Hand-over after visiting a specialist maker of handling cells, who sells through dealers.

They need a heavy six-axis industrial robot arm that stands on a platform and works down in front of it: press tending, handling and spot welding. Their present floor robots cannot reach below their own feet.

**Volume and cost**
- 200 a year. Works cost at most €24,000, without the control cabinet.

**Work**
- Payload 210 kg, reach 3,050 mm from the turning axis to the wrist centre.
- The load's centre lies up to 300 mm in front of the tool face on its axis, or up to 250 mm off the axis close to the face.
- The platform's front edge is 600 mm ahead of the turning axis. The wrist must get at least 1.5 m below platform level.
- A full half turn each way, so that a machine directly behind can be served from either side.
- Waist, shoulder and elbow at least 70°/s, tool rotation at least 180°/s, with full load.
- Repeatability ±0.3 mm.
- 5,000 running hours before a gearbox needs overhaul.

**Site**
- Supply: three-phase 380 V, 8 kVA.
- Up to 45 °C, with scale, oil mist and wash water. The wrist must meet IP67.
- The platforms carry an arm of up to 1,750 kg.

**Fits to**
- Tools with the ISO 9409-1-125-6-M10 face.
- Eight M20 anchors already in the platforms, at (±292, ±215) and (±215, ±292) mm from the turning axis.

**Dealers**
- They must change any motor on site with hand tools and a hoist, and restore the arm's zero without measuring equipment.
- They fit their own grippers, and want at least 24 spare signal wires ending on the upper half of the arm.

## Design

**What the platform job asks**

The load's centre is 300 mm beyond the tool face. With the face 260 mm from the bend axis, the wrist holds 210 × 9.81 × 0.56 = 1,154 N m. At full stretch the payload alone puts about 6,100 N m on the shoulder. Below the platform, the arm must clear an edge 600 mm out.

**1. Put the shoulder in front of the shelf**

The shoulder axis sits 630 mm ahead of the waist and 550 mm up, and the lower arm swings 155° forward from upright. At platform level its inner face is then 669 mm from the waist axis. With the shoulder 350 mm ahead, as on a compact floor robot, that face would be at 389 mm and strike the platform. The links are 1,117 mm, then 235 up and 1,282 along; a lower arm of 1,115 mm would miss the reach by 2 mm. Wrist depth is 1,117 × cos 25° + 1,303 − 550 = 1,765 mm.

**2. Take the dead weight off the shoulder drive**

At full stretch the shoulder sees about 14,600 N m (estimate). Lifting that at 70°/s takes some 22 kW through the gearing, and the supply is 8 kVA. A balancer pushes on a crank 130 mm from the shoulder axis and lifts with 8,700 N m when the arm is level.

- *Coil springs* lose. Going from 58 to 79 kN in about 250 mm means 84 N/mm, so 940 mm of deflection, while the pins come within 857 mm of each other.
- *Nitrogen* behind a 70 mm plunger gives 58 kN at 150 bar in a 140 mm barrel. On a hot day a fast stroke reaches about 280 bar and 108 kN, so the vessel is rated for 330 bar. Hoop stress at its 110 mm bore is then 139 MPa, in S355.

**3. Carry the lower arm from both sides**

The balancer pushes between two turret cheeks. The shoulder reducer holds the arm on the far side, and a trunnion with a 50 × 90 × 28 spherical roller bearing on the near side. The trunnion takes about 84 kN; at its 50 mm shoulder, 14 mm from the load, that is 96 MPa. A closed box runs from the far cheek through the shoulder tower to the waist.

**4. Keep the wrist motors behind the elbow**

Three motors of 12 kg in the wrist would add about 410 N m at the shoulder. Folded backward it already holds 7,600 N m, and 8,000 exceeds what its motor gives. So the motors sit behind the elbow and drive three concentric tubes, 65, 40 and 25 mm across. The roll reducer is hollow to let the inner two drives through. Mitre gears turn the corners. Moving roll or bend disturbs the axes beyond, which the controller corrects.

**5. Match each axis**

Motor figures are rated torque × ratio × 0.8.

| Axis | Needs, N m | Motor gives | Reducer rated | Speed |
|---|---|---|---|---|
| Waist | inertia only | 5,500 | 3,920 | 90°/s |
| Shoulder | 6,300 forward, 6,900 under the shelf, 7,600 folded backward | 7,820 | 7,000 | 80°/s |
| Elbow | 5,900 | 7,820 | 7,000 | 85°/s |
| Roll | about 1,240 | 1,320 | 1,470 | 160°/s |
| Bend | about 1,240 | 1,770 | 1,600 | 120°/s |
| Tool | 515 | 970 | 784 | 220°/s |

All outputs are cycloidal reducers whose own bearings carry the link, helped at shoulder and bend by a bearing on the near side. Gear play ahead of them is divided by their ratio. It counts most at the waist: 0.16 mm at the wheel's 127 mm radius, over 35.61, is 0.13 mm at a load 3.6 m out.

Cost decides the sharing. Shoulder and elbow use the same motor and the same size of reducer, and the three wrist motors are identical.

**6. Cast the structure in iron**

The 1,750 kg limit leaves room for ductile iron, which at 200 a year is cheaper than welding and stress-relieving box sections. Aluminium has under half the stiffness and would need a fatter forearm. The forearm tube is 134 mm outside and 108 inside; the payload stresses it to 21 MPa, so stiffness sets its size. Wrist body and yoke are cast steel, about a fifth stiffer, because their sections cannot grow.

**7. Allow a half turn each way**

A fixed stop would use up its own width and the dog's. Here a dog under the turret pushes a stop that swings 42° either way onto a rubber buffer, so the arm passes 180° in both directions. It is meant to hold the drive's peak torque, which puts about 41 kN on a 34 mm buffer and is still to be tested. That is 45 MPa, which crushes the rubber, so we must find a stronger buffer or work out how the stop holds with the rubber flat. A full-speed crash crushes the buffer and bends the stop, and both are replaced.

**8. Keep grease in and wash water out**

The outputs have lip seals, of fluororubber where they are not built into the reducer, and nearly all bolted joints that hold grease in have O-rings or gaskets. Grease rooms have paired plugs, so that fresh grease pushes out the old.

**9. Lead the harness through the middle**

It rises through a 70 mm bore in the waist, where it twists between two clamps. Loops of 1,150 and 1,010 mm pass shoulder and elbow; the joints use up 900 and 950 of that. Thirty-two spare cores end in a junction box on the elbow, which feeds three sockets.

**10. Make zero a matter of two holes**

Each joint has a pair of reamed 6 mm holes, one in each link. A two-pin gauge enters both only at zero or, on roll and tool, a full turn away from it. A battery in the base keeps the encoders' turn counts.

**Making**

- *Iron and steel castings:* sand cast with cores, 1.2° draft and 3 mm stock on machined faces; milled, drilled in jigs, painted.
- *Spur gears:* 42CrMo4, turned, hobbed, induction-hardened; bearing seats and bores ground.
- *Shafts and drive tubes:* bar and drawn tube, splined or keyseated.
- *Balancer:* honed tube with threaded ends; plunger ground and hard-chromed.
- *Covers:* aluminium, turned or milled; steel where they clamp the bend and tool reducers.
- *Boxes, plates, brackets:* laser-cut, folded where needed; no press tools at this volume.
- *Bought:* motors, reducers, mitre gears, bearings, seals, connectors.

**Assembly**

1. Waist reducer, ring and centre gear onto the base; then turret, cable tube and waist motor.
2. Pin the uncharged balancer to the lower arm, hang both between the cheeks, and fit trunnion, shoulder reducer, mount and motor.
3. Elbow housing with its reducer onto the arm.
4. Wheels and tubes into the forearm; forearm, roll reducer and wrist motors on.
5. Wrist body with its shafts. The inner spline is the longer, so it engages before the middle one. Then yoke, reducers, covers and flange.
6. Harness, boxes, grease, nitrogen charge, zeroing.

For service, every motor comes off outward with its pinion or input gear. Each motor holds its joint's brake, so whatever that joint carries must be propped first, and the lower arm also held against the balancer's push. That takes a strut between turret and lower arm, good for the balancer's 8,700 N m (some 9,400 at 45 °C) either way. Its seats on both castings, its fit to whatever pose a dead motor leaves, and the strength of all three are still to be worked out. Until then the shoulder motor must stay on.

**Check**

- Payload 210 kg: every motor holds it at rest, the shoulder's with at most 7,600 / 203.52 = 37 of its 48 N m. In lifting, shoulder and roll pass by only 3% and 6% on estimated weights, so both sums must be redone with weighed parts. The screwed joints of the bend and tool reducers are to be tested (below).
- Reach: met, 630 + 1,117 + 1,303 = 3,050 mm.
- Platform edge: met straight ahead, 669 mm against 600; at full lean the waist can turn only about 10° to the right before the arm touches, so the controller must bar that zone. Depth: met, 1,765 mm.
- Half turn each way: met, with about 1° to spare.
- Speeds: each axis moved alone stays within its motor's 3,000 rpm, but a full-load lift at 70°/s isn't shown yet. The hardest, with the shoulder folded backward, asks 7,600 / (203.52 × 0.8) = 47 N m at 2,370 rpm, and the motor is rated for 48 at 1,500 rpm; its maker's torque curve must confirm the rest. That is 11.6 kW, though the shoulder's whole 195° takes under 3 s. The 8 kVA supply doesn't give that: the cabinet must store energy for it, or the buyer be asked to allow short overloads. Such short peaks are then to be tested. Held to the motor's rated 7.5 kW, the shoulder would slow to about 55°/s at full stretch and 45 folded backward, and the elbow to about 58.
- Gearbox life: met, except that the waist's isn't shown. Reducers of this kind are rated for 6,000 h at 15 rpm. Even if the shoulder swung to and fro at a mean 70°/s, or 11.7 rpm, and always carried the 7,600 N m of the backward fold, 9% over rating, it would last 6,000 × 15/11.7 × (7,000/7,600)^3.33 = 5,850 h. For the waist, the mean torque of its starts and stops has yet to be worked out against the rated 3,920 N m.
- Repeatability, IP67 and running at 45 °C: to be tested.
- Mass: estimated at about 1,580 kg, over the 1,500 budgeted but under the limit of 1,750; to be weighed.
- Tool face: met, six M10 on a 125 mm circle, 160 mm outside. Anchors: met, eight 22 mm holes at the places given. Spare wires: met, 32 against 24.
- Motor change: missed at the shoulder, whose motor can't come off safely without the strut. The other five are provided for, to be tried with a dealer.
- Zeroing: the holes are provided; the gauges are still to be designed, then tried with a dealer.
- Cost: not costed, so the €24,000 limit stays open until the parts are priced. Shared drives, iron castings and tool-free sheet parts serve it.
- Weak spot: the payload hangs on the screws that clamp the bend and tool reducers. Aluminium covers under their heads would limit the tightening, so both covers are steel, about 3.5 kg more in all, which the torques and the mass above include. These joints are still to be tested.

The model that follows doesn't have the strut or its seats, nor the zeroing gauges, one for each joint because the holes' spacings differ. They must be in it before we release it for building.

design.py (build123d, millimetres) builds the pieces and their assembly, and ends with product, the parts list, where each made piece names the folder of its shop programs. Its other words: bodies: what moves as one, the first standing still; joins: how the copies of a body hold; joints: a tree, each at 0 in the pose drawn; loops: pins that close a linkage; couples: gears, screws, belts and cables; followers: pushed along until they touch; cables: drawn only; order: each copy with the way it comes from, and how far; show: about six seconds of the product at work; stands: false if it is held, hung or bolted down; mounted: what a wall, door or bench holds; pushed: stays until it is moved on; yearly: how many are made in a year; spec: the ratings, loads, sizes and flows of such a product; drives: what moves each axis; tools: tool points with their payload. Part 1 of 5:

FILE: design.py
"""Six-axis shelf arm, 210 kg payload, 3,050 mm reach."""

import math
from collections import namedtuple
from functools import cache

from build123d import *


# ---------------------------------------------------------------- axes
SHOULDER_X, SHOULDER_Z = 630, 550
ARM_LENGTH, ELBOW_OFFSET, FOREARM_LENGTH, FLANGE_X = 1117, 235, 1282, 260
LEAN, RAISE = 25.4, 31.3  # lower arm back from upright; forearm above level

ARM = Pos(SHOULDER_X, 0, SHOULDER_Z) * Rot(0, -LEAN, 0)  # z runs from shoulder to elbow
FORE = ARM * Pos(0, 0, ARM_LENGTH) * Rot(0, LEAN - RAISE, 0) * Pos(0, 0, ELBOW_OFFSET)  # x runs along the forearm
WRIST = FORE * Pos(FOREARM_LENGTH, 0, 0)

# ---------------------------------------------------------------- shop sizes
STOCK, PAD_CORNER, RECESS = 3, 14, 6  # on the machined faces of castings; of milled pads; for the heads of clamp screws
DRAFT = math.tan(math.radians(1.2))
LEAD, EDGE = 1, 0.5  # lead-in of milled seats; of turned corners
SLIP, LARGE_SLIP = 0.04, 0.12  # come off a pilot; off one over 120, whose seat is milled round rather than bored
PRESS, HEAVY_PRESS, SLIDE = 0.012, 0.05, 0.02  # of a bearing ring that is tight on its seat; of the trunnion's outer ring; of one that slides on
MODULE, BACKLASH = 2, 0.16
SPLINE_MODULE, SPLINE_SHIFT, SPLINE_PLAY, SPLINE_NOSE, RUN_OUT = 0.5, 0.3, 0.02, 10, 12  # involute splines, centred on their flanks; their tips are 0.2 under the nominal size
LARGE_DOWEL, SMALL_DOWEL = 10, 6  # each is twice as long as thick
PITCH = {3: 0.5, 4: 0.7, 5: 0.8, 6: 1, 8: 1.25, 10: 1.5, 12: 1.75, 16: 2, 20: 1.5, 24: 2, 42: 1.5}
TAP_DRILL = {3: 2.5, 4: 3.3, 5: 4.2, 6: 5, 8: 6.8, 10: 8.5, 12: 10.2, 16: 14, 20: 18.5, 24: 22, 42: 40.5}
CLEARANCE = {3: 3.4, 4: 4.5, 5: 5.5, 6: 6.6, 8: 9, 10: 11, 12: 13.5, 16: 17.5}
HEAD = {3: 5.5, 4: 7, 5: 8.5, 6: 10, 8: 13, 10: 16, 12: 18, 16: 24}
KEY_SIZE = {3: 2.5, 4: 3, 5: 4, 6: 5, 8: 6, 10: 8, 12: 10, 16: 14}
COUNTERBORE = {5: 10, 6: 11, 8: 14.5, 10: 17.5, 12: 20, 16: 26}
DRILL_POINT = math.tan(math.radians(31))
CORD, GLAND_WIDTH, GLAND_DEPTH = 3, 4, 2.4  # O-rings are squeezed by a fifth
CENTRE = [(0, 0)]


def spigot(d):
    return d - (LARGE_SLIP if d > 120 else SLIP)


# ---------------------------------------------------------------- places
def on_x(x, y=0, z=0, way=1):
    return Plane((x, y, z), (0, -1, 0), (way, 0, 0)).location


def on_y(x, y, z, way=1):
    return Plane((x, y, z), (1, 0, 0), (0, way, 0)).location


def on_z(x, y, z, way=1):
    return Plane((x, y, z), (1, 0, 0), (0, 0, way)).location


def up(z):
    return Pos(0, 0, z)


def spin(angle):
    return Rot(0, 0, angle)


FLIP = Rot(180, 0, 0)


def polar(r, angle):
    return r * math.cos(math.radians(angle)), r * math.sin(math.radians(angle))


def bolt_circle(r, count, first=0):
    return [polar(r, first + 360 * k / count) for k in range(count)]


def corners(x, y):
    return [(x, y), (-x, y), (-x, -y), (x, -y)]


def each(place, spots):
    return [place * Pos(*spot) for spot in spots]


def point(place, *p):
    return (place * Pos(*p or (0, 0, 0))).position


def heading(place, *way):
    return point(place, *way or (0, 0, 1)) - point(place)


# ---------------------------------------------------------------- sketches and solids
def belt(circles, inset=0):
    """The outline that runs anticlockwise round circles (x, y, r); a negative r is a hollow bend."""
    circles = [(Vector(x, y), r - inset) for x, y, r in circles]
    runs = []
    for (a, ra), (b, rb) in zip(circles, circles[1:] + circles[:1]):
        angle = math.atan2((b - a).Y, (b - a).X) - math.acos((ra - rb) / (b - a).length)
        out = Vector(math.cos(angle), math.sin(angle))
        runs.append((a + out * ra, b + out * rb, Vector(-out.Y, out.X)))
    edges = []
    for (start, end, way), following in zip(runs, runs[1:] + runs[:1]):
        edges += [Edge.make_line(start, end), Edge.make_tangent_arc(end, way, following[0])]
    return Wire(edges)


def oblong(x0, x1, y0, y1, r):
    return [(x1 - r, y0 + r, r), (x1 - r, y1 - r, r), (x0 + r, y1 - r, r), (x0 + r, y0 + r, r)]


def slab(circles, levels, place=Location()):
    """A belt lofted through levels (height, inset)."""
    return Solid.make_loft([belt(circles, inset).moved(place * up(h)) for h, inset in levels], ruled=True)


def cheek(circles, levels):
    """A belt in x and z, lofted through levels (y, inset)."""
    return slab(circles, [(-y, inset) for y, inset in levels], on_y(0, 0, 0, -1))


def drawn(*heights, parting=None):
    """Levels with draft away from the parting, which is the first height if none is named."""
    return [(h, abs(h - (heights[0] if parting is None else parting)) * DRAFT) for h in heights]


def straight(a, b, inset=0):
    return [(a, inset), (b, inset)]


def polygon(points):
    return Face(Wire.make_polygon([Vector(*p) for p in points]))


def spun(points, place=Location()):
    """Points (r, z) revolved about z."""
    return Solid.revolve(polygon([(r, 0, z) for r, z in points]), 360, Axis.Z).moved(place)


def rod(d, z0, z1, place=Location()):
    return Solid.make_cylinder(d / 2, z1 - z0).moved(place * up(z0))


def boss(d, z0, z1, place=Location(), taper=DRAFT * 2, edge=0):
    """A cast boss that narrows from z0 to z1."""
    solid = spun([(0, z0), (d / 2, z0), (d / 2 - abs(z1 - z0) * taper, z1), (0, z1)])
    if edge:
        solid = solid.fillet(edge, [e for e in solid.edges().filter_by(GeomType.CIRCLE) if abs(e.center().Z - z1) < 1e-3])
    return solid.moved(place)


def block(x0, x1, y0, y1, z0, z1):
    return Solid.make_box(x1 - x0, y1 - y0, z1 - z0).moved(Pos(x0, y0, z0))


def eased(solid, radius, axis, *heights):
    """The solid with the edges that lie at those heights along the axis rounded."""
    level = lambda e, h: all(abs(e.position_at(t).dot(axis.direction) - h) < 1e-3 for t in (0, 0.5, 1))
    return solid.fillet(radius, [e for e in solid.edges() if any(level(e, h) for h in heights)])


def cut(*shapes):
    add(list(shapes), mode=Mode.SUBTRACT)


# ---------------------------------------------------------------- machined features; a place lies on the face, with z out of the metal
Holes = namedtuple("Holes", "place spots d depth flat tap thread sink ream", defaults=(False, 0, 0, 0, False))
Seat = namedtuple("Seat", "place d depth cored boss over lead square cast", defaults=(0, 0, 0, 0, False, False))
Keyseat = namedtuple("Keyseat", "d z width length depth")
Circlip = namedtuple("Circlip", "seat groove z width thick rim")  # DIN 471 or 472; its groove starts at z


def drilled(place, spots, d, depth, ream=False):
    return [Holes(place, spots, d, depth, ream=ream)]


def tapped(place, spots, m, depth):
    return [Holes(place, spots, TAP_DRILL[m], depth + 3 * PITCH[m], tap=m, thread=depth)]


def tapped_through(place, spots, m, thick):
    return tapped(place, spots, m, thick + 2.5 * PITCH[m])


def dowelled(place, spots, d):
    return drilled(place, spots, d, d + 2, ream=True)


def zeroing(place):
    return drilled(place, CENTRE, 6, 9, ream=True)


def spot_faced(place, spots, d, depth):
    return [Holes(place, spots, d, depth, flat=True)]


def counterbored(place, spots, m, depth, sunk):
    return spot_faced(place, spots, COUNTERBORE[m], sunk) + drilled(place * up(-sunk), spots, CLEARANCE[m], depth - sunk)


def countersunk(place, spots, m, depth):
    return [Holes(place, spots, CLEARANCE[m], depth, sink=2.24 * m)]


def before_honing(seat):
    """A pin's seat through both cheeks of a fork is drilled with its lead-in and a run-out, and then honed in line."""
    return [Holes(seat.place, CENTRE, seat.d - 0.5, seat.depth + 2, sink=seat.d + 2 * LEAD)]


def faced(place, d, cored=0, boss=0, over=STOCK + 0.5, square=False):
    return Seat(place, d, 0, cored, boss, over, square=square)


def bored(place, d, depth, cored=0, lead=LEAD):
    return Seat(place, d, depth, cored, lead=lead)


def cleaned_up(place, d, depth, cored=0, lead=LEAD):
    """A cast recess with stock on its wall and floor."""
    return Seat(place, d, depth, cored, lead=lead, cast=True)


def hole_solids(h):
    r, mouth = h.d / 2, (h.tap or h.d) / 2
    side = [(h.sink / 2, 0), (r, r - h.sink / 2)] if h.sink else [(mouth, 0)]
    side += [(mouth, -h.thread), (r, -h.thread)] if h.tap else []
    tool = [(0, 1), (side[0][0], 1), *side, (r, -h.depth), (0, -h.depth - (0 if h.flat else r * DRILL_POINT))]
    return [spun(tool, place) for place in each(h.place, h.spots)]


def seat_solid(s):
    r, inner = s.d / 2, s.boss / 2
    if s.square:
        return slab(oblong(-r, r, -r, r, PAD_CORNER), straight(0, s.over), s.place)
    side = [(r, -s.lead), (r + s.lead, 0), (r + s.lead, 0.2)] if s.lead else [(r, s.over or 0.2)]
    return spun([(inner, -s.depth), (r, -s.depth), *side, (inner, side[-1][1])], s.place)


def drill(patterns):
    if patterns:
        cut(*(solid for h in patterns for solid in hole_solids(h)))


def mill(seats):
    cut(*map(seat_solid, seats))


def key_outline(width, length):
    return Face(belt([(0, (width - length) / 2, width / 2), (0, (length - width) / 2, width / 2)]))


def key_place(seat):
    """On the keyseat's floor, which faces +x."""
    return Plane((seat.d / 2 - seat.depth, 0, seat.z), (0, 1, 0), (1, 0, 0)).location


def key_solid(seat, height):
    return Solid.extrude(key_outline(seat.width, seat.length), (0, 0, height)).moved(key_place(seat))


def keyway(d, width, deep, z0, z1):
    return block(0, d / 2 + deep, -width / 2, width / 2, z0, z1)


# A turned piece: from z = start, each step (d, z) holds that diameter up to z. lead is a cone (depth, length) at the start, on which a seal slips over.
Round = namedtuple("Round", "start outside inside lead", defaults=((), None))


def flank(start, steps, inside=False, edge=EDGE, lead=None):
    """The points (r, z) of one side, with its outer corners chamfered."""
    way, points, z0 = 1 if inside else -1, [], start
    for k, (d, z1) in enumerate(steps):
        free = [d > 0 and (not 0 <= j < len(steps) or way * (steps[j][0] - d) > 2.5 * edge) for j in (k - 1, k + 1)]
        points += [(d / 2 + way * edge, z0), (d / 2, z0 + edge)] if free[0] else [(d / 2, z0)]
        points += [(d / 2, z1 - edge), (d / 2 + way * edge, z1)] if free[1] else [(d / 2, z1)]
        z0 = z1
    if lead:
        points[:2] = [(steps[0][0] / 2 - lead[0], start), (steps[0][0] / 2, start + lead[1])]
    return [p for p, q in zip(points, [None] + points) if p != q]


def turn(shape, edge=EDGE):
    inside = flank(shape.start, shape.inside or [(0, shape.outside[-1][1])], True, edge)
    for _ in range(2):  # a blind bore leaves the axis
        if len(inside) > 2 and inside[-1][0] == inside[-2][0] == 0 and inside[-1][1] == inside[-2][1]:
            inside.pop()
        inside.reverse()
    revolve(polygon([(r, 0, z) for r, z in flank(shape.start, shape.outside, False, edge, shape.lead) + inside[::-1]]), Axis.Z)


# ---------------------------------------------------------------- teeth
def tooth_gap(teeth, module, backlash, shift=0, depth=2.4):
    """One flank of a tooth gap that is centred on +x, from the root to past the tip, as (r, angle)."""
    pitch_r, alpha = teeth * module / 2, math.radians(20)
    base, root = pitch_r * math.cos(alpha), pitch_r + (shift - 1.25) * module
    involute = lambda r: math.tan(math.acos(min(base / r, 1))) - math.acos(min(base / r, 1))
    half = ((math.pi - 4 * shift * math.tan(alpha)) * module + backlash) / 4 / pitch_r - involute(pitch_r)
    return [(r, half + involute(r)) for r in (root + module * depth * k / 4 for k in range(5))]


def gap_outline(side, shift=0):
    left, right = ([Vector(r * math.cos(a) - shift, way * r * math.sin(a)) for r, a in side] for way in (1, -1))
    return Wire([Edge.make_spline(right), Edge.make_line(right[-1], left[-1]), Edge.make_spline(left[::-1]), Edge.make_line(left[0], right[0])])


def tip_d(teeth):
    return MODULE * (teeth + 2)


def grooves(side, count, first, z0, z1):
    """Equal grooves round z; first is in pitches from +x."""
    groove = Solid.extrude(Face(gap_outline(side)), (0, 0, z1 - z0))
    return [groove.moved(up(z0) * spin((k + first) * 360 / count)) for k in range(count)]


def tooth_gaps(teeth, z0, z1):
    """Between spur teeth, the first of which is centred on +x."""
    return grooves(tooth_gap(teeth, MODULE, BACKLASH), teeth, 0.5, z0 - 0.1, z1 + 0.1)


def spline_teeth(d):
    return round(d / SPLINE_MODULE) - 3


def spline_gap(d, play=SPLINE_PLAY):
    return tooth_gap(spline_teeth(d), SPLINE_MODULE, play, SPLINE_SHIFT, 2.5)


def spline_gaps(d, z0, z1):
    return grooves(spline_gap(d), spline_teeth(d), 0.5, z0 - 0.1, z1 + 0.1)


def spline_groove(d):
    """One flank of a groove in the hub, which takes the shaft's tooth on +x."""
    return [(r, math.pi / spline_teeth(d) - angle) for r, angle in spline_gap(d, -SPLINE_PLAY)]


def meshed(wheel, pinion, bearing, wheel_spin=0):
    """The pinion's spin, where it stands at that bearing from the wheel."""
    return bearing + 180 + 180 / pinion + (bearing - wheel_spin) * wheel / pinion


# ---------------------------------------------------------------- bought drives
Motor = namedtuple("Motor", "square flange body cap cap_d spigot circle screw shaft shaft_length key end_screw socket")
MAIN_MOTOR = Motor(176, 18, 250, 43, 104, 114.3, 100, 12, 35, 79, Keyseat(35, 54, 10, 44, 5), 12, 90)
ARM_MOTOR = Motor(176, 18, 272, 43, 104, 114.3, 100, 12, 42, 79, Keyseat(42, 54, 12, 44, 5), 16, 90)
WRIST_MOTOR = Motor(130, 12, 175, 45, 104, 110, 72.5, 8, 22, 45, Keyseat(22, 29, 6, 28, 3.5), 8, None)
MOTOR_PLUG, MOTOR_SOCKET, SOCKET_BLOCK = (22, 48), (17, 10), (32, 24, 26)  # a wrist motor's two sockets lie under its encoder, and point aft
MOTOR_SOCKETS = [on_z(x, -(WRIST_MOTOR.cap_d + SOCKET_BLOCK[1]) / 2, -WRIST_MOTOR.body - SOCKET_BLOCK[2], -1) for x in (-16, 16)]

# A cycloidal reducer has its output face at z = 0 and lies below it. One dowel clocks its case, and one its carrier; each is given as its size and its angle on the bolt circle.
Reducer = namedtuple("Reducer", "length flange_d flange_z seat_d body_d nose_d nose pilot_d pilot case_bolts case_m carrier_bolts carrier_m dowel case_dowel carrier_dowel nose_first", defaults=(False,))
WAIST_BOLTS = [polar(158, a) for a in (0, 15, 30, 45, 135, 150, 165, 180, 247.5, 262.5, 277.5, 292.5)]
WAIST = Reducer(190, 470, (-80, -45), 384, 370, 360, 44, 266, 5, bolt_circle(218, 24, 7.5), 12, WAIST_BOLTS, 16, LARGE_DOWEL, 45, 210)
SHOULDER = Reducer(150, 395, (-120, -90), 350, 340, 290, 14, 150, 6, bolt_circle(187, 16, 11.25), 12, bolt_circle(112, 12, 15), 16, LARGE_DOWEL, 90, 0, True)
ELBOW = SHOULDER._replace(pilot_d=140, pilot=5, carrier_bolts=bolt_circle(96, 12, 15), carrier_dowel=90, nose_first=False)
ROLL = Reducer(82, 236, (-44, -4), 190, 180, 184, 30, 120, 4, bolt_circle(107, 12, 15), 8, bolt_circle(80, 8, 22.5), 12, SMALL_DOWEL, 60, 90)
BEND = Reducer(78, 220, (-72, -50), 180, 178, 150, 24, 82, 6, bolt_circle(100, 12, 15), 8, bolt_circle(58, 12, 15), 10, SMALL_DOWEL, 0, 0, True)
TWIST = Reducer(84, 176, (-51, -31), 140, 130, 120, 30, 0, 0, bolt_circle(79, 16, 11.25), 6, bolt_circle(50.5, 12, 15), 8, SMALL_DOWEL, 45, 180)
REAR_SPIGOT, WAIST_SPIGOT, SEAL_LEAD = 18, (400, 8), (5.5, 12)  # these centre the shoulder's motor mount and the waist ring; the cone that leads the waist's seal onto its carrier
FACE_RINGS = {"Waist": 280, "Shoulder": 258, "Roll": 130, "Bend": 135}  # bores of the O-rings in the output faces
FLANGE_RINGS = {"Bend": 176, "Twist": 137}  # and of those between a case's flange and what covers it
WAIST_RATIO, ARM_RATIO, ROLL_RATIO, BEND_RATIO, TWIST_RATIO = 35.61, 203.52, 36.75, 81, 81


def case_dowel(unit):
    return [polar(math.hypot(*unit.case_bolts[0]), unit.case_dowel)]


def carrier_dowel(unit):
    return [polar(math.hypot(*unit.carrier_bolts[0]), unit.carrier_dowel)]


def case_seat(unit):
    """The side of the case's flange that lies on its seat."""
    return up(unit.flange_z[unit.nose_first])


def into_case(unit):
    return case_seat(unit) * Pos(*case_dowel(unit)[0]) * (Location() if unit.nose_first else FLIP)


def case_dowel_hole(place, unit):
    """In the casting that holds a reducer at that place."""
    return dowelled(place * into_case(unit) * FLIP, CENTRE, unit.dowel)


def carrier_dowel_hole(place, unit):
    return dowelled(place * Pos(*carrier_dowel(unit)[0]) * FLIP, CENTRE, unit.dowel)


BEARINGS = {"6003": (17, 35, 10), "6004": (20, 42, 12), "6007": (35, 62, 14), "6008": (40, 68, 15), "6011": (55, 90, 18), "6012": (60, 95, 18), "BS2-2210": (50, 90, 28), "BS2-2310": (50, 110, 45),
            "6803": (17, 26, 5), "6807": (35, 47, 7), "6813": (65, 85, 10), "6820": (100, 125, 13), "6903": (17, 30, 7), "6908": (40, 62, 12), "6911": (55, 80, 13), "6914": (70, 100, 16)}
Mitre = namedtuple("Mitre", "teeth face bore web back hub collar key key_deep")  # bought gears, module 2.5, apex at the origin; keyways to DIN 6885
MITRE_MODULE = 2.5
SMALL_MITRE, LARGE_MITRE = Mitre(20, 10, 17, 20, 38, 30, 19.8, 5, 2.3), Mitre(28, 11, 35, 36, 62, 52, 43, 10, 2.4)
SMALL_KEY, LARGE_KEY = (5, 16, 3), (10, 25, 3.7)  # width, length and depth of their keyseats
HOLLOW_MITRE = LARGE_MITRE._replace(web=53, back=79, hub=54)  # the twist shaft's front bearing lies inside it

# ---------------------------------------------------------------- base and waist
BASE_HALF, BASE_BODY, BASE_ARM, BASE_REAR = 330, 250, 168, -410
BASE_PARTING, FOOT_TOP, BLOCK_TOP, BODY_TOP, BASE_TOP, BASE_WALL = 3, 28, 165, 195, 210, 17
WAIST_Z = 290
WAIST_AT = up(WAIST_Z)
RING_Z, RING_HEIGHT, RING_FLOOR, RING_LIP, WAIST_SEAL = WAIST_Z + WAIST.flange_z[1], 40, 12, 4, (WAIST.nose_d, 390, 18)
ANCHORS = corners(292, 215) + corners(215, 292)  # M20 anchors
BASE_CLAMPS, RING_CLAMPS = corners(298, 298), bolt_circle(218, 4)
STOP_AT, STOP_LENGTH, STOP_WIDTH, STOP_THICK, STOP_BORE, STOP_SOCKET, STOP_SWING = on_z(-378, 0, 240), 104, 40, 20, 22, 12, 42
BUFFER, STOP_BUFFER = (50, 20), (34, 20)
STOP_BUFFERS = [STOP_AT * spin(way * STOP_SWING) * on_y(58, way * (STOP_WIDTH / 2 + STOP_BUFFER[1]), 4, -way) for way in (1, -1)]
DOG_X, DOG_WIDTH, DOG_CORNER, DOG_Z, DOG_SUNK = (277, 327), 35, 8.5, (232, 270), 32
DOG_HEIGHT = DOG_Z[1] - DOG_Z[0] + DOG_SUNK
DOG_PAD_AT, DOG_SCREWS = on_z(sum(DOG_X) / 2, 0, DOG_Z[1], -1), [(-12, 0), (12, 0)]
DOG_AT, DOG_OUTLINE = DOG_PAD_AT * up(-DOG_SUNK), oblong((DOG_X[0] - DOG_X[1]) / 2, (DOG_X[1] - DOG_X[0]) / 2, -DOG_WIDTH / 2, DOG_WIDTH / 2, DOG_CORNER)
GAUGE_X, GAUGE_PAD_Y = 280, 40
BOX_AT, BOX, BOX_SCREWS = on_x(BASE_REAR, 0, 111, -1), (300, 196, 93), corners(136, 84)
GASKET, GASKET_FREE, SHEET, SHEET_RADIUS = 2, 2.5, 2, 2
EARTH_SPOT = (-110, 55)  # on the base's face, and on the box's floor
HANGER_REACH, HANGER_STUD = 79, 14  # of the two clamps between which the harness twists
BASE_HANGER = on_z(-248, 0, 160, -1)

WAIST_WHEEL_TEETH, WAIST_PINION_TEETH, WAIST_MOTOR_BEARING = 127, 23, 90
WAIST_MOTOR_XY = polar((WAIST_WHEEL_TEETH + WAIST_PINION_TEETH) * MODULE / 2, WAIST_MOTOR_BEARING)
WAIST_MOTOR_Z, PINION_BEARING_Z, TUBE_Z = 475, 372, 380
POCKET_Z, CENTRE_GEAR_Z, GEAR_ROOM_TOP, HUB_TOP = WAIST_Z + 14, WAIST_Z + 19, 341, 347  # the pinion's pocket has a floor, which the face O-ring seals against
WAIST_MOTOR_AT = on_z(*WAIST_MOTOR_XY, WAIST_MOTOR_Z)
WAIST_HANGER = on_y(0, HANGER_REACH, 425, -1)
CENTRE_GEAR_SCREWS, TUBE_SCREWS, TUBE_D = bolt_circle(64, 6), bolt_circle(50, 4, 45), 80

# ---------------------------------------------------------------- turret and balancer
CHEEK_FACE, CHEEK_BACK, FAR_CHEEK_Y, TOWER_Y, TOWER_SEAT = -410, -335, (-115, -62), (6, 170), -SHOULDER.flange_z[1]
FLOOR_Z, HOUSING_R, TURRET_WALL, BOX_WALL = (300, 326), 200, 22, 17
PIVOT_X, PIVOT_Z, BALANCER_Y, EYE_WIDTH, FORK_GAP, PIN_D = -348, 587, -210, 70, 80, 50
FORK_Y = (BALANCER_Y - FORK_GAP / 2, BALANCER_Y + FORK_GAP / 2)
TAIL_END = [(-340, 596, 112), (-500, 250, -262), (-202, 332, 32)]
NEAR_CHEEK = [(320, 850, 550), (556, 531, 171), (584, 557, 140), (60, 2330, -1700), (-60, 1034, -400), *TAIL_END]
FAR_CHEEK = [(252, 332, 32), (252, 648, 32), (40, 1870, -1205), *TAIL_END]
TOWER = [(SHOULDER_X, SHOULDER_Z, HOUSING_R), (286, 668, 32), (232, 650, 32), (232, 334, 32), (300, 330, 32)]
# The knee is a closed box from the far cheek through the tower, which brings J2's torque to the waist; a box beam and the tail's rib tie the cheeks together
KNEE = [(384, 352, 40), (390, 524, 40), (306, 640, 40), (242, 640, 40), (242, 344, 40)]
BEAM = [(336, 326, 24), (452, 343, 22), (440, 370, 22), (240, 368, 24), (240, 326, 24)]
TAIL_RIB = [(-170, 318, 14), (-290, 452, 13), (-212, 322, 14)]
SHOULDER_AT, SHOULDER_BACK = on_y(SHOULDER_X, 0, SHOULDER_Z, -1), on_y(SHOULDER_X, 0, SHOULDER_Z)
MOUNT_Y, MOUNT_R, MOUNT_RIM, MOUNT_FLANGE, SHOULDER_MOTOR_Y = -SHOULDER.flange_z[0], 202, 48, 34, 228
TRUNNION_AT, TRUNNION_HEAD, TRUNNION_D, TRUNNION_SCREWS = on_y(SHOULDER_X, CHEEK_FACE, SHOULDER_Z, -1), (98, 12), 58, bolt_circle(38, 3, 90)
PIVOT_AT, CAP_D, CAP_THICK, CAP_SUNK, CAP_SCREWS = on_y(PIVOT_X, CHEEK_FACE, PIVOT_Z, -1), 116, 8, 6, bolt_circle(40, 3, 90)
PIVOT_DEPTH, CRANK_DEPTH = 290, 165
FORK_PADS = [(-92, 338), (350, 332)]
SHOULDER_RANGE = (-155, 40)
# The arm meets its buffers half a degree past each end of its range; iron and balancer stay clear until the rubber is crushed flat
BACK_STOP, FRONT_STOP = (Pos(SHOULDER_X, 0, SHOULDER_Z) * Rot(0, -end, 0) for end in SHOULDER_RANGE[::-1])
SHOULDER_BUFFERS = [BACK_STOP * Pos(-137.5, -88, 235) * Rot(0, 10, 0) * on_x(0), *(FRONT_STOP * Pos(222, y, 122) * Rot(0, 4, 0) * on_x(0, way=-1) for y in (-274, -140))]
HARNESS_CLAMP = Pos(500, 118, 738) * Rot(0, -8, 0) * spin(-105)
# The balancer holds nitrogen over 0.1 litre of oil, at 150 bar with the arm upright. It pushes with 58 to 79 kN, and lifts with 8,700 N m when the arm is level
# A fast stroke to the end of the range on a hot day takes it to 280 bar and 108 kN.
CRANK = (128, -20)  # in the lower arm
EYE_R, EYE_NECK, STUD, BALANCER_RATING = 64, 102, (24, 30), 330
BARREL_Z, BARREL_D, BARREL_BORE, BARREL_THREAD, PLUNGER_D, PLUNGER_LENGTH = (153, 633), 140, 110, 115, 70, 428
GLAND_NOSE, TAIL_NECK_D, HONED_D, PISTON_LENGTH, GUIDE_RING = 720, 63, 108, 32, (1.5, 20)
FLOOR_DRAINS = [(-150, -290), (180, -290), (180, -160), (-152, 152), (100, 196)]
CHEEK_CLAMPS, TOWER_CLAMPS = [(-35, 668), (140, 672)], [polar(190, 45), polar(190, -45)]  # for the screws that hold it on the table
VALVE_SPOT, GAUGE_SPOT = (0, -45), (0, 45)

# ---------------------------------------------------------------- lower arm
ARM_FACE, EAR_FACE, ARM_BACK, HEAD_BACK, ARM_PARTING, ARM_WALL = -340, -305, -124, -165, -200, 17
HEAD_R, DISC_R, DISC_THICK = 158, 175, 46
ARM_OUTLINE = [(*CRANK, 64), (-692, 270, 900), (30, 1050, 142), (0, ARM_LENGTH, HEAD_R), (-1120, 610, -1050), (-10, 50, 135)]
HEAD_AT, RECESS_Y, RECESS_D, HEAD_WEB = on_y(0, 0, ARM_LENGTH, -1), -285, 266, 36
COVER_THICK, COVER_SCREWS, COVER_PLUG = 12, bolt_circle(123, 4, 45), [(43, 75)]
ARM_PADS = [(45, 850), (48, 390)]
ARM_WINDOWS = [(20, -62, 390), (-5, ARM_BACK, 690)]  # the harness enters and leaves on the far side
WINDOW, COLLAR_THICK, HARNESS_D = [(0, -15, 42), (0, 15, 42)], 20, 36
ARM_CLAMP_Z, REAR_STEP = 1012, 240
ARM_BUFFER = HEAD_AT * spin(REAR_STEP) * on_y(208, 0, 146, -1)  # on the rear corner of the head's step
DISC_CLAMPS, HEAD_CLAMPS = [polar(155, 215), polar(155, 285)], bolt_circle(88, 2)  # for the screws that hold it on the table
EAR_AT, CRANK_AT = on_y(0, EAR_FACE, 0, -1), on_y(CRANK[0], EAR_FACE, CRANK[1], -1)

# ---------------------------------------------------------------- elbow and forearm
CASE_Y, CASE_X, CASE_TOP, ELBOW_R, ELBOW_SEAT, ELBOW_MOTOR_Y = (-112, 205), (135, 260), 128, 200, HEAD_BACK - ELBOW.flange_z[0], 14
ELBOW_AT, ELBOW_BACK = on_y(0, HEAD_BACK, -ELBOW_OFFSET, -1), on_y(0, 0, -ELBOW_OFFSET)
ELBOW_FACE, ELBOW_MOTOR_AT = ELBOW_AT * case_seat(ELBOW), ELBOW_BACK * up(ELBOW_MOTOR_Y)
FOREARM_X, FOREARM_SPIGOT, FOREARM_FLANGE, FOREARM_BOLTS = (275, 975), (196, 13), (250, 20), bolt_circle(111, 12, 15)
FOREARM_R, CONE_R, FOREARM_BOSSES, FOREARM_GRIP, FOREARM_DOWEL = 67, 130, (520, 715), 18, [polar(111, 30)]
FLUTE, HEAD_SEAT_D = 24, 20  # the screws of forearm and wrist lie in cast flutes, on seats that are spot-faced backward through their holes
ROLL_WALL_X, ROLL_SEAL = (905, 927), (65, 85, 10)  # this wall and its seal keep the roll reducer's grease out of the hollow forearm
ELBOW_CLAMPS, SHROUD_DRAINS, CASE_CLAMPS = [polar(187, a) for a in (135, 180, 225, 270)], [(-180, 265), (-105, 265), (-30, 265)], [(-190, -85)]
FOREARM_CLAMPS = bolt_circle(110, 4)  # for the screws that hold it on the table
FOREARM_CHAMFER = 4.2  # the spigot's O-ring lies in it
RETAINER, RETAINER_SCREWS = (140, 88, 4), bolt_circle(60, 4, 45)
LUG_ANGLE, LUG_R, LUG_HALF, LUG_FACE = 36, 218, 24, -164
LUG_AT = on_y(0, LUG_FACE, -ELBOW_OFFSET, -1) * spin(LUG_ANGLE)
ELBOW_BUFFER = LUG_AT * Plane((LUG_R + 4, -LUG_HALF, -24), (1, 0, 0), (0, -1, 0)).location
# The lug's flat tail meets the arm's buffer a degree and a half past the upper end of the range
ELBOW_RANGE, TAIL_CORNER = (-70, 170), 4
LUG_TAIL = [tuple(point(spin(REAR_STEP - LUG_ANGLE - ELBOW_RANGE[1] - 1.5), r, -STOP_BUFFER[1] - TAIL_CORNER, TAIL_CORNER)) for r in (LUG_R, ELBOW_R - 14)]
RIB_Y, RIB_R = -118, 224
PLATE_AT, ZERO_PLATE, ZERO_PLATE_SCREWS = on_y(0, RIB_Y, -ELBOW_OFFSET, -1) * spin(78) * Pos(ELBOW_R + 3, 0), (40, 14, 2), [(4, 0), (13, 0)]
PORT_PAD = 8
PORT_AT, PORTS, PORT_SCREWS, PORT_PLATE = on_x(CASE_X[1] + PORT_PAD, 75, -188), [(-36, 0), (0, 0), (36, 0)], [(-63, 0), (63, 0)], (150, 32, 6)
JUNCTION_AT, JUNCTION, JUNCTION_SCREWS = on_z(160, 22, CASE_TOP), (124, 124, 48), [(x, y) for x in (-12, 50) for y in (-50, 50)]
JUNCTION_THICK = 4
BRACKET_THICK, BRACKET_SCREWS, TOP_CLAMP = 6, [(205, -62), (240, -70)], (279, -26)
CLAMP, CLAMP_SCREWS, CLAMP_BORE = (92, 45, 28), [(-36, 0), (36, 0)], 42
CASE_FAR, HOLDER_POSTS, POST = on_y(0, CASE_Y[1], 0), [(156, 135), (230, 135)], (25, 140)  # the holder carries the harness's last clamp
HOLDER_CLAMP = Pos(-60, 232) * spin(35)

# Spur pairs in the elbow: teeth of wheel and pinion, bearing of the motor, x of the teeth
Pair = namedtuple("Pair", "wheel pinion bearing x steady", defaults=(None,))  # steady: the ball bearing behind the teeth of a pinion that reaches past its motor's shaft
ROLL_PAIR, BEND_PAIR, TWIST_PAIR = Pair(93, 31, 145, (217, 235), "6008"), Pair(80, 44, 210, (195, 213), "6012"), Pair(31, 31, 300, (173, 191))
PAIRS = [ROLL_PAIR, BEND_PAIR, TWIST_PAIR]
PINION_START, PINION_WASHER, PINION_SLEEVE_X, PINION_PASSAGE = CASE_X[0] + 12, 10.5, (CASE_X[0] + 7, CASE_X[0] + 19), 106
ROLL_BEARING_X, ROLL_STEADY_X = FOREARM_X[0] - FOREARM_SPIGOT[1], 305

# ---------------------------------------------------------------- wrist, from its centre
ROLL_X, ROLL_FLANGE = FOREARM_X[1] - FOREARM_LENGTH - ROLL.flange_z[0], (204, 22)
WRIST_GRIP, NECK_BORE = 20, 77
WRIST_HEAD_R, WRIST_HEAD_Y, NECK_HALF = 64, (-66, 68), (58, 48)
SLEEVE_X, SLEEVE_SCREWS = -250, bolt_circle(47, 4, 45)
LEG_Y, LEG_FLOOR, BEND_RING_Y, BEND_LIP_Y, BEND_RING_R = (-112, -69), -80, (75, 150), 79, 124
YOKE_CLAMPS = [polar(100, a) for a in (90, 180, 270)]  # for the screws that hold it on the mill
CROSS_TEETH = 52
CROSS_X = CROSS_TEETH * MODULE
LEG = [(0, 0, 72), (CROSS_X, 0, 70)]
LEG_ROOM_D, GEAR_COVER_THICK, COVER_GASKET, COVER_GASKET_FREE = 114, 15, 0.8, 1
HEAD_SEAL = (55, 80, 8)
GEAR_COVER_SCREWS = [polar(64, 135), polar(64, 225), (CROSS_X / 2, 58), (CROSS_X / 2, -58), (CROSS_X + 45, 44), (CROSS_X + 45, -44)]
CARTRIDGE_D, CARTRIDGE_SCREWS = 55, bolt_circle(34, 4, 45)
TWIST_X, TWIST_RING_R = 226, 105
YOKE_FACE = TWIST_X + TWIST.flange_z[0]
NOSE_X, TOOL_D, TOOL_START = 212, 160, 214
BEND_AT, BEND_BACK = on_y(0, WRIST_HEAD_Y[1], 0, -1), on_y(0, WRIST_HEAD_Y[1], 0)

# Drive tubes: outside, wall, from x, to x along the forearm, size and length of the spline in each end
# The twist spline is the longest, so that it finds its teeth before the bend spline does when the wrist goes on.
Tube = namedtuple("Tube", "d wall start end spline grip")
ROLL_TUBE, BEND_TUBE, TWIST_TUBE = Tube(65, 6, 328, 903, 57, 20), Tube(40, 5, 288, 1010, 33, 16), Tube(25, 6, 322, 957, 16, 24)
TUBE_PLAY = 0.5


def rear_stub(tube):
    """The steps of a wheel's stub: the hob's run-out, the teeth, and a plain nose that leads them in."""
    return [(tube.spline - 3, tube.start), (tube.spline - 0.2, tube.start + tube.grip), (tube.spline - 3, tube.start + tube.grip + SPLINE_NOSE)]


def front_stub(tube):
    """The start and the steps of a wrist shaft's stub, from the wrist centre."""
    end = tube.end - FOREARM_LENGTH
    return end - tube.grip - SPLINE_NOSE, [(tube.spline - 3, end - tube.grip), (tube.spline - 0.2, end), (tube.spline - 3, end + RUN_OUT)]


def rear_spline(tube):
    return tube.spline, tube.start, tube.start + tube.grip


def front_spline(tube):
    return tube.spline, tube.end - FOREARM_LENGTH - tube.grip, tube.end - FOREARM_LENGTH


def motor_place(pair):
    """On the gear case's rear face, with z toward the wrist."""
    return on_x(CASE_X[0]) * Pos(*polar((pair.wheel + pair.pinion) * MODULE / 2, pair.bearing))


def motor_bolts(motor):
    return bolt_circle(motor.circle, 4, 45)


# ================================================================ castings
def machined(skin, rooms, seats, holes):
    with BuildPart() as casting:
        add(skin)
        for room in rooms:
            cut(room)
        mill(seats)
        drill(holes)
    return casting.part


def head_recesses(place, spots, d=17, depth=RECESS):
    """Cast in a face that is milled while the casting is screwed down, to keep the screws' heads below it."""
    return [boss(d, STOCK + 1, -depth, p, taper=0.1) for p in each(place, spots)]


# ---------------------------------------------------------------- base
@cache
def base_skin():
    side = BASE_HALF
    with BuildPart() as skin:
        add(eased(slab(oblong(-BASE_HALF, BASE_HALF, -BASE_HALF, BASE_HALF, 16), drawn(BASE_PARTING, FOOT_TOP)), 3, Axis.Z, FOOT_TOP))
        add([slab(oblong(-76, 76, -76, 76, 14), drawn(BASE_PARTING, -STOCK), Pos(x, y)) for x, y in corners(BASE_BODY, BASE_BODY)])
        add(eased(slab(oblong(-BASE_BODY, BASE_BODY, -BASE_BODY, BASE_BODY, 45), drawn(BASE_PARTING, BODY_TOP)), 6, Axis.Z, BODY_TOP))
        for outline in (oblong(-BASE_ARM, BASE_ARM, -side, side, 14), oblong(0, side, -BASE_ARM, BASE_ARM, 14)):
            add(eased(slab(outline, drawn(BASE_PARTING, BLOCK_TOP)), 8, Axis.Z, BLOCK_TOP))
        add(boss(WAIST.flange_d + 10, BODY_TOP - 5, BASE_TOP + STOCK))
        # rear block: the connector box's face, and the swinging stop between its two posts
        add(slab(oblong(BASE_REAR, -246, -BASE_ARM, BASE_ARM, 10), straight(BASE_PARTING, 222)))
        add([eased(slab(oblong(BASE_REAR + 2, -338, y - 57, y + 57, 10), drawn(215, 262)), 4, Axis.Z, 262) for y in (-109, 109)])
        cut(*(block(-60, 60, -40, 40, 0, 70).moved(place) & block(BASE_REAR, 0, -BASE_ARM, BASE_ARM, 222, 300) for place in STOP_BUFFERS))
        add(boss(52, -20, STOCK, STOP_AT))
        add(eased(slab(oblong(236, 322, -GAUGE_PAD_Y, GAUGE_PAD_Y, 10), drawn(BLOCK_TOP - 10, 204)), 3, Axis.Z, 204))  # pad for the zeroing gauge
        cut(*head_recesses(FLIP, BASE_CLAMPS))
    return skin.part


@cache
def base_rooms():
    body, arm, reach = BASE_BODY - BASE_WALL, BASE_ARM - BASE_WALL, BASE_HALF - BASE_WALL - 2
    with BuildPart() as room:
        add(eased(slab(oblong(-body, body, -body, body, 30), drawn(-STOCK, 170)), 10, Axis.Z, 170))
        add(eased(slab(oblong(-arm, arm, -reach, reach, 14), drawn(-STOCK, BLOCK_TOP - BASE_WALL)), 8, Axis.Z, BLOCK_TOP - BASE_WALL))
        add(eased(slab(oblong(0, reach, -arm, arm, 14), drawn(-STOCK, BLOCK_TOP - BASE_WALL)), 8, Axis.Z, BLOCK_TOP - BASE_WALL))
        add(eased(slab(oblong(BASE_REAR + 22, -262, -arm, arm, 14), drawn(-STOCK, 203)), 8, Axis.Z, 203))
        add(slab(oblong(-280, -200, -arm + 6, arm - 6, 14), drawn(-STOCK, 160)))
        add(rod(WAIST.seat_d - 2 * STOCK, 150, BASE_TOP + STOCK))
        add(slab(oblong(-95, 95, -55, 55, 20), straight(-30, 0), BOX_AT))
    return [room.part]


BASE_FEET = [faced(on_z(x, y, 0, -1), 216) for x, y in corners(BASE_BODY, BASE_BODY)]
BASE_SEATS = [faced(up(BASE_TOP), WAIST.flange_d + 12, WAIST.seat_d - 2 * STOCK), bored(up(BASE_TOP), WAIST.seat_d, 42, WAIST.seat_d - 2 * STOCK),
              faced(STOP_AT, 54)]
STOP_SEAT = [bored(STOP_AT, STOP_BORE, STOP_SOCKET)]
BASE_TOOLING = drilled(up(FOOT_TOP), BASE_CLAMPS, 8, FOOT_TOP + STOCK)
BASE_HOLES = (spot_faced(up(FOOT_TOP), ANCHORS, 40, 2) + drilled(up(FOOT_TOP - 2), ANCHORS, 22, FOOT_TOP) + tapped(up(BASE_TOP), WAIST.case_bolts, 12, 26)
              + case_dowel_hole(WAIST_AT, WAIST) + zeroing(on_y(GAUGE_X, GAUGE_PAD_Y, 188)) + [h for place in STOP_BUFFERS for h in tapped(place, CENTRE, 8, 14)]
              + tapped_through(STOP_AT * up(-STOP_SOCKET), CENTRE, 12, 25) + tapped(BOX_AT, BOX_SCREWS, 6, 17) + tapped(BOX_AT, [EARTH_SPOT], 6, 12) + tapped(BASE_HANGER, CENTRE, 8, HANGER_STUD + 3))


def make_base():
    return machined(base_skin(), base_rooms(), BASE_FEET + BASE_SEATS + STOP_SEAT, BASE_TOOLING + BASE_HOLES)


# ---------------------------------------------------------------- waist ring; its seal goes in from below, up to a lip
RING_BORE = WAIST_SEAL[1] - 16


@cache
def waist_ring_skin():
    with BuildPart() as skin:
        add([boss(WAIST.flange_d, RECESS, RING_HEIGHT, taper=DRAFT, edge=2), boss(WAIST.flange_d, RECESS, -STOCK, taper=DRAFT)])
        notch = slab(oblong(-14, 40, -14, 14, 13), [(RING_FLOOR + 2, 0), (RING_HEIGHT + 1, -1)])
        cut(*(notch.moved(Pos(x, y) * spin(math.degrees(math.atan2(y, x)))) for x, y in WAIST.case_bolts))
        cut(*(boss(RING_BORE, RECESS, end, taper=-DRAFT) for end in (RING_HEIGHT + 1, -STOCK - 1)), *head_recesses(FLIP, RING_CLAMPS))
    return skin.part


RING_UNDERSIDE = [faced(FLIP, WAIST.flange_d + 2, RING_BORE), bored(FLIP, WAIST_SPIGOT[0], WAIST_SPIGOT[1] + 1, RING_BORE),
                  bored(up(WAIST_SPIGOT[1] + 1) * FLIP, WAIST_SEAL[1], RING_HEIGHT - RING_LIP - WAIST_SPIGOT[1] - 1, RING_BORE, 2)]
RING_TOOLING = drilled(up(RING_HEIGHT), RING_CLAMPS, 8, RING_HEIGHT + STOCK)
RING_HOLES = counterbored(up(RING_FLOOR + 2), WAIST.case_bolts, 12, RING_FLOOR + 2, 2)


def make_waist_ring():
    return machined(waist_ring_skin(), [], RING_UNDERSIDE, RING_TOOLING + RING_HOLES)


# ---------------------------------------------------------------- turret
def lifting_eye(x, y, z, angle):
    return cheek([(x, z, 27), (x - polar(60, angle)[0], z - polar(60, angle)[1], 38)], drawn(y - 11, y, y + 11, parting=y))


WAIST_PLUG_Z, EYE_SPOT = HUB_TOP + 17, (743, 76, 777)


@cache
def turret_skin():
    outer, inner = FORK_Y
    with BuildPart() as skin:
        near = cheek(NEAR_CHEEK, [*drawn(CHEEK_BACK, CHEEK_FACE + 22), (CHEEK_FACE, 25)])
        add(eased(near, 12, Axis.Y, CHEEK_FACE, CHEEK_FACE + 22))
        # the swelling over the waist, which fades toward the tail and the top
        swell = Pos(490, CHEEK_FACE - 13, 392) * Rot(-4.2, -4, -2)
        add(slab(oblong(-420, 0, 0, 165, 80), [(0, 22), (-16, -6)], swell * on_y(0, 0, 0, -1)))
        add([cheek(oblong(x - 50, x + 50, z - 26, z + 26, 10), [(CHEEK_FACE + 24, 0), (CHEEK_FACE - 9, 3)]) for x, z in FORK_PADS])
        cut(eased(cheek(NEAR_CHEEK, [(CHEEK_BACK + 1, 24), (CHEEK_FACE + TURRET_WALL + 8, 26), (CHEEK_FACE + TURRET_WALL, 31)]), 4, Axis.Y, CHEEK_FACE + TURRET_WALL))
        add(boss(110, -TURRET_WALL + 2, CHEEK_FACE - EAR_FACE + 6, TRUNNION_AT, edge=3))
        add(boss(106, -TURRET_WALL + 2, CHEEK_FACE - outer, PIVOT_AT, edge=3))
        far = cheek(FAR_CHEEK, drawn(FAR_CHEEK_Y[1], FAR_CHEEK_Y[0]))
        add(eased(far, 8, Axis.Y, *FAR_CHEEK_Y))
        cut(cheek([(150, 392, 50), (150, 590, 50), (-230, 606, 50), (-186, 440, 50), (-140, 392, 50)], [(FAR_CHEEK_Y[1] + 1, 0), (FAR_CHEEK_Y[0] + TURRET_WALL, 3)]))
        add(boss(96, FAR_CHEEK_Y[0] + 2, inner, on_y(PIVOT_X, 0, PIVOT_Z), edge=3))
        add([cheek(oblong(x - 30, x + 30, 640, 684, 6), drawn(FAR_CHEEK_Y[1] - 4, FAR_CHEEK_Y[0] + 4)) for x in (-35, 140)])
        # floor, waist hub and the tower of the waist motor
        add(slab([(316, CHEEK_BACK - 20, 20), (316, 140, 20), (90, 180, 40), (-150, 20, 20), (-185, -30, 20), (-185, CHEEK_BACK - 20, 20)], drawn(FLOOR_Z[0] + 2, FLOOR_Z[1])))
        add(spun([(0, WAIST_Z - STOCK), (182, WAIST_Z - STOCK), (184, WAIST_Z + 3), (238, WAIST_Z + 4), (237, 318), (196, 327), (180, HUB_TOP), (145, HUB_TOP),
                  (142, HUB_TOP + 14), (66, WAIST_PLUG_Z), (62, TUBE_Z), (0, TUBE_Z)]))
        add(boss(138, -175, -24, WAIST_MOTOR_AT, taper=-DRAFT))
        add(slab(oblong(-89, 89, -89, 89, 14), drawn(-28, STOCK), WAIST_MOTOR_AT))
        add(slab(oblong(-52, 40, -GAUGE_PAD_Y, 110, 12), drawn(-40, 0), DOG_PAD_AT))
        # shoulder tower, with the knee, the beam and the ribs that tie it in
        add(eased(cheek(TOWER, drawn(*TOWER_Y)), 8, Axis.Y, *TOWER_Y))
        add(cheek(KNEE, straight(FAR_CHEEK_Y[0] + 2, TOWER_Y[0] + 14)))
        add(cheek(BEAM, straight(CHEEK_FACE + TURRET_WALL - 2, FAR_CHEEK_Y[0] + 14)))
        add(cheek(TAIL_RIB, straight(CHEEK_FACE + TURRET_WALL - 2, FAR_CHEEK_Y[0] + 14)))
        add(cheek([(216, 322, 12), (216, 520, 12), (56, 400, 12), (56, 322, 12)], straight(WAIST_MOTOR_XY[1] - 11, WAIST_MOTOR_XY[1] + 11)))
        add(lifting_eye(*EYE_SPOT, 66))
        add(slab(oblong(-46, 46, -23, 23, 6), straight(-16, 0), HARNESS_CLAMP))
        cut(boss(2 * MOUNT_R + 8, TOWER_SEAT + STOCK, TOWER_Y[1] + 1, SHOULDER_BACK, taper=-DRAFT), block(545, 700, TOWER_SEAT + STOCK, TOWER_Y[1] + 1, 300, 800))
        add([boss(BUFFER[0] + 4, -reach, 0, place) for place, reach in zip(SHOULDER_BUFFERS, (44, 24, 24))])
    return skin.part


@cache
def turret_rooms():
    with BuildPart() as gear_room:
        add(rod(WAIST.pilot_d - 2 * STOCK, WAIST_Z - STOCK, GEAR_ROOM_TOP - STOCK))
        add(rod(TUBE_D - 2 * STOCK, WAIST_Z, TUBE_Z + STOCK))
        add([rod(55, POCKET_Z - WAIST_MOTOR_Z, -100, WAIST_MOTOR_AT), rod(64, 352 - WAIST_MOTOR_Z, -100, WAIST_MOTOR_AT)])
        add(rod(84, PINION_BEARING_Z + STOCK - WAIST_MOTOR_Z, -70, WAIST_MOTOR_AT))
        add(rod(108, -76, STOCK, WAIST_MOTOR_AT))
    with BuildPart() as housing:
        add(rod(SHOULDER.seat_d + 2, TOWER_Y[0] - 1, TOWER_SEAT - 26, SHOULDER_BACK))
        add(rod(SHOULDER.seat_d - 2 * STOCK, TOWER_Y[0], TOWER_SEAT + STOCK + 1, SHOULDER_BACK))
        add(head_recesses(SHOULDER_BACK * up(TOWER_SEAT), TOWER_CLAMPS, 22, 9))
    with BuildPart() as hollows:  # they open to the far side
        web = TOWER_Y[0] + TURRET_WALL
        add(eased(cheek([(454, 366, 22), (SHOULDER_X, SHOULDER_Z, -MOUNT_R - 24), (420, 684, 18), (290, 656, 24), (242, 640, 24), (242, 344, 24), (300, 342, 24)],
                        [(TOWER_Y[1] + 1, 0), (web, 3)]), 10, Axis.Y, web))
        add(eased(cheek(KNEE, straight(FAR_CHEEK_Y[0] + TURRET_WALL, TOWER_Y[0], BOX_WALL)), 10, Axis.Y, FAR_CHEEK_Y[0] + TURRET_WALL, TOWER_Y[0]))
        add([rod(100, TOWER_Y[0] - 1, web + 1, on_y(312, 0, z)) for z in (420, 560)])
        add(cheek([(262, 350, 24), (412, 356, 19)], straight(CHEEK_FACE + TURRET_WALL + 12, FAR_CHEEK_Y[0] - 2)))
        add(cheek([(290, 356, 20), (360, 356, 20)], straight(FAR_CHEEK_Y[0] - 4, FAR_CHEEK_Y[0] + TURRET_WALL + 1)))
        add([rod(44, 350, 400, Pos(x, -290)) for x in (290, 380)])
    return [gear_room.part, housing.part, hollows.part, rod(22, -20, 20, on_y(*EYE_SPOT)), rod(TRUNNION_D - 2 * STOCK, -110, 1, TRUNNION_AT), rod(PIN_D - 10, -PIVOT_DEPTH, 1, PIVOT_AT)]


TURRET_UNDERSIDE = [faced(WAIST_AT * FLIP, 368, 256), cleaned_up(WAIST_AT * FLIP, WAIST.pilot_d, GEAR_ROOM_TOP - WAIST_Z, 70),
                    bored(up(GEAR_ROOM_TOP) * FLIP, 125, 13, 70), bored(up(GEAR_ROOM_TOP + 13) * FLIP, 114, 3, 70, 0)]
DOG_POCKET = [(x, y, r + SLIP / 2) for x, y, r in DOG_OUTLINE]

TURRET_TOP = [bored(up(TUBE_Z), TUBE_D, 24, 70), faced(WAIST_MOTOR_AT, 244, 104), bored(WAIST_MOTOR_AT, MAIN_MOTOR.spigot, 10, 104),
              bored(WAIST_MOTOR_AT * up(-76), 90, WAIST_MOTOR_Z - 76 - PINION_BEARING_Z, 60)]
TURRET_FAR = [faced(SHOULDER_BACK * up(TOWER_SEAT), 2 * MOUNT_R + 2, 340), bored(SHOULDER_BACK * up(TOWER_SEAT), SHOULDER.seat_d, 27, 340)]
TURRET_NEAR = [bored(TRUNNION_AT, TRUNNION_HEAD[0] + 4, TRUNNION_HEAD[1], 48, 0), bored(TRUNNION_AT * up(-TRUNNION_HEAD[1]), TRUNNION_D, 89, 48),
               bored(PIVOT_AT, CAP_D + 3, CAP_SUNK, 36, 0)]
PIVOT_SEAT = bored(PIVOT_AT * up(-CAP_SUNK), PIN_D, PIVOT_DEPTH, lead=0)
FLOOR_TOOLING = drilled(up(FLOOR_Z[1]), FLOOR_DRAINS, 9, 36)
SIDE_TOOLING = drilled(on_y(0, FAR_CHEEK_Y[0], 0, -1), CHEEK_CLAMPS, 8, 56) + drilled(SHOULDER_AT * up(-TOWER_Y[0]), TOWER_CLAMPS, 9, 82)
WAIST_BOLT_Z, WAIST_PLUG_AT, WAIST_PLUGS = HUB_TOP - 2, up(WAIST_PLUG_Z), [(-105, 0), (105, 0)]
TURRET_HOLES = (counterbored(up(HUB_TOP), WAIST.carrier_bolts, 16, HUB_TOP - WAIST_Z, HUB_TOP - WAIST_BOLT_Z) + tapped(up(TUBE_Z), TUBE_SCREWS, 6, 12)
                + carrier_dowel_hole(WAIST_AT, WAIST) + case_dowel_hole(SHOULDER_AT, SHOULDER)
                + zeroing(on_y(GAUGE_X, GAUGE_PAD_Y, DOG_Z[1] + 12)) + zeroing(on_z(SHOULDER_X, 24, SHOULDER_Z - HOUSING_R - 3, -1))
                + tapped_through(WAIST_MOTOR_AT, motor_bolts(MAIN_MOTOR), 12, 28) + tapped(DOG_AT, DOG_SCREWS, 10, 18) + tapped_through(WAIST_PLUG_AT, WAIST_PLUGS, 12, 23)
                + tapped_through(WAIST_HANGER, CENTRE, 8, 18)
                + tapped(SHOULDER_BACK * up(TOWER_SEAT), SHOULDER.case_bolts, 12, 30)
                + tapped(TRUNNION_AT * up(-TRUNNION_HEAD[1]), TRUNNION_SCREWS, 8, 18) + tapped(PIVOT_AT * up(-CAP_SUNK), CAP_SCREWS, 6, 14)
                + before_honing(PIVOT_SEAT) + [h for place in SHOULDER_BUFFERS for h in tapped(place, CENTRE, 10, 18)]
                + tapped(HARNESS_CLAMP, CLAMP_SCREWS, 6, 14) + tapped(on_y(0, CHEEK_FACE - 9, 0, -1), [(x + dx, z) for x, z in FORK_PADS for dx in (-28, 28)], 12, 18))


def make_turret():
    return machined(turret_skin(), [*turret_rooms(), slab(DOG_POCKET, straight(0, DOG_SUNK), DOG_AT)], TURRET_UNDERSIDE + TURRET_TOP + TURRET_FAR + TURRET_NEAR + [PIVOT_SEAT], FLOOR_TOOLING + SIDE_TOOLING + TURRET_HOLES)


# ---------------------------------------------------------------- shoulder motor mount, from the reducer's flange
MOUNT_HEIGHT, MOUNT_DECK = SHOULDER_MOTOR_Y - MOUNT_Y, 52


@cache
def motor_mount_skin():
    with BuildPart() as skin:
        add(spun([(0, -STOCK), (MOUNT_R + 1, -STOCK), (MOUNT_R, MOUNT_RIM), (170, MOUNT_RIM), (164, MOUNT_DECK), (0, MOUNT_DECK)]))
        add(slab(oblong(-91, 91, -91, 91, 18), drawn(MOUNT_DECK - 4, MOUNT_HEIGHT + STOCK)))
    return skin.part


def motor_mount_rooms():
    bore = SHOULDER.seat_d / 2 - STOCK
    return [spun([(0, -STOCK), (bore, -STOCK), (bore - 1, 30), (160, 35), (78, 37), (64, 74), (54, 80), (53, MOUNT_HEIGHT + STOCK), (0, MOUNT_HEIGHT + STOCK)])]


MOUNT_INSIDE = [faced(FLIP, 2 * MOUNT_R + 4, 338), bored(FLIP, SHOULDER.seat_d, 28, 338)]
MOUNT_OUTSIDE = [faced(up(MOUNT_HEIGHT), 246, 102), bored(up(MOUNT_HEIGHT), ARM_MOTOR.spigot, 10, 102)]
MOUNT_PLUG_AT, MOUNT_PLUGS = up(MOUNT_DECK), [(0, 140), (0, -140)]
MOUNT_TOOLING = drilled(up(MOUNT_RIM), bolt_circle(187, 4), 8, MOUNT_RIM + STOCK)
MOUNT_HOLES = (counterbored(up(MOUNT_RIM), SHOULDER.case_bolts, 12, MOUNT_RIM, MOUNT_RIM - MOUNT_FLANGE) + tapped(up(MOUNT_HEIGHT), motor_bolts(ARM_MOTOR), 12, 26)
               + tapped_through(MOUNT_PLUG_AT, MOUNT_PLUGS, 12, 18))


def make_motor_mount():
    return machined(motor_mount_skin(), motor_mount_rooms(), MOUNT_INSIDE + MOUNT_OUTSIDE, MOUNT_TOOLING + MOUNT_HOLES)


# ---------------------------------------------------------------- lower arm
def arm_thickness(inset=0):
    """The arm seen from the front: the near face leans in toward the fork, and the far face swells toward the disc."""
    bend = 600
    outline = [(ARM_FACE + 30, 1400, 30), (ARM_FACE + bend, 450, bend), (EAR_FACE - bend, 120, -bend), (EAR_FACE + 30, -200, 30),
               (-DISC_THICK + 10 - 30, -200, 30), (-DISC_THICK + 10 - 250, 150, 250), (ARM_BACK + 500, 570, -500), (ARM_BACK - 30, 1400, 30)]
    return slab(outline, straight(-400, 400, inset), Plane.YZ.location)
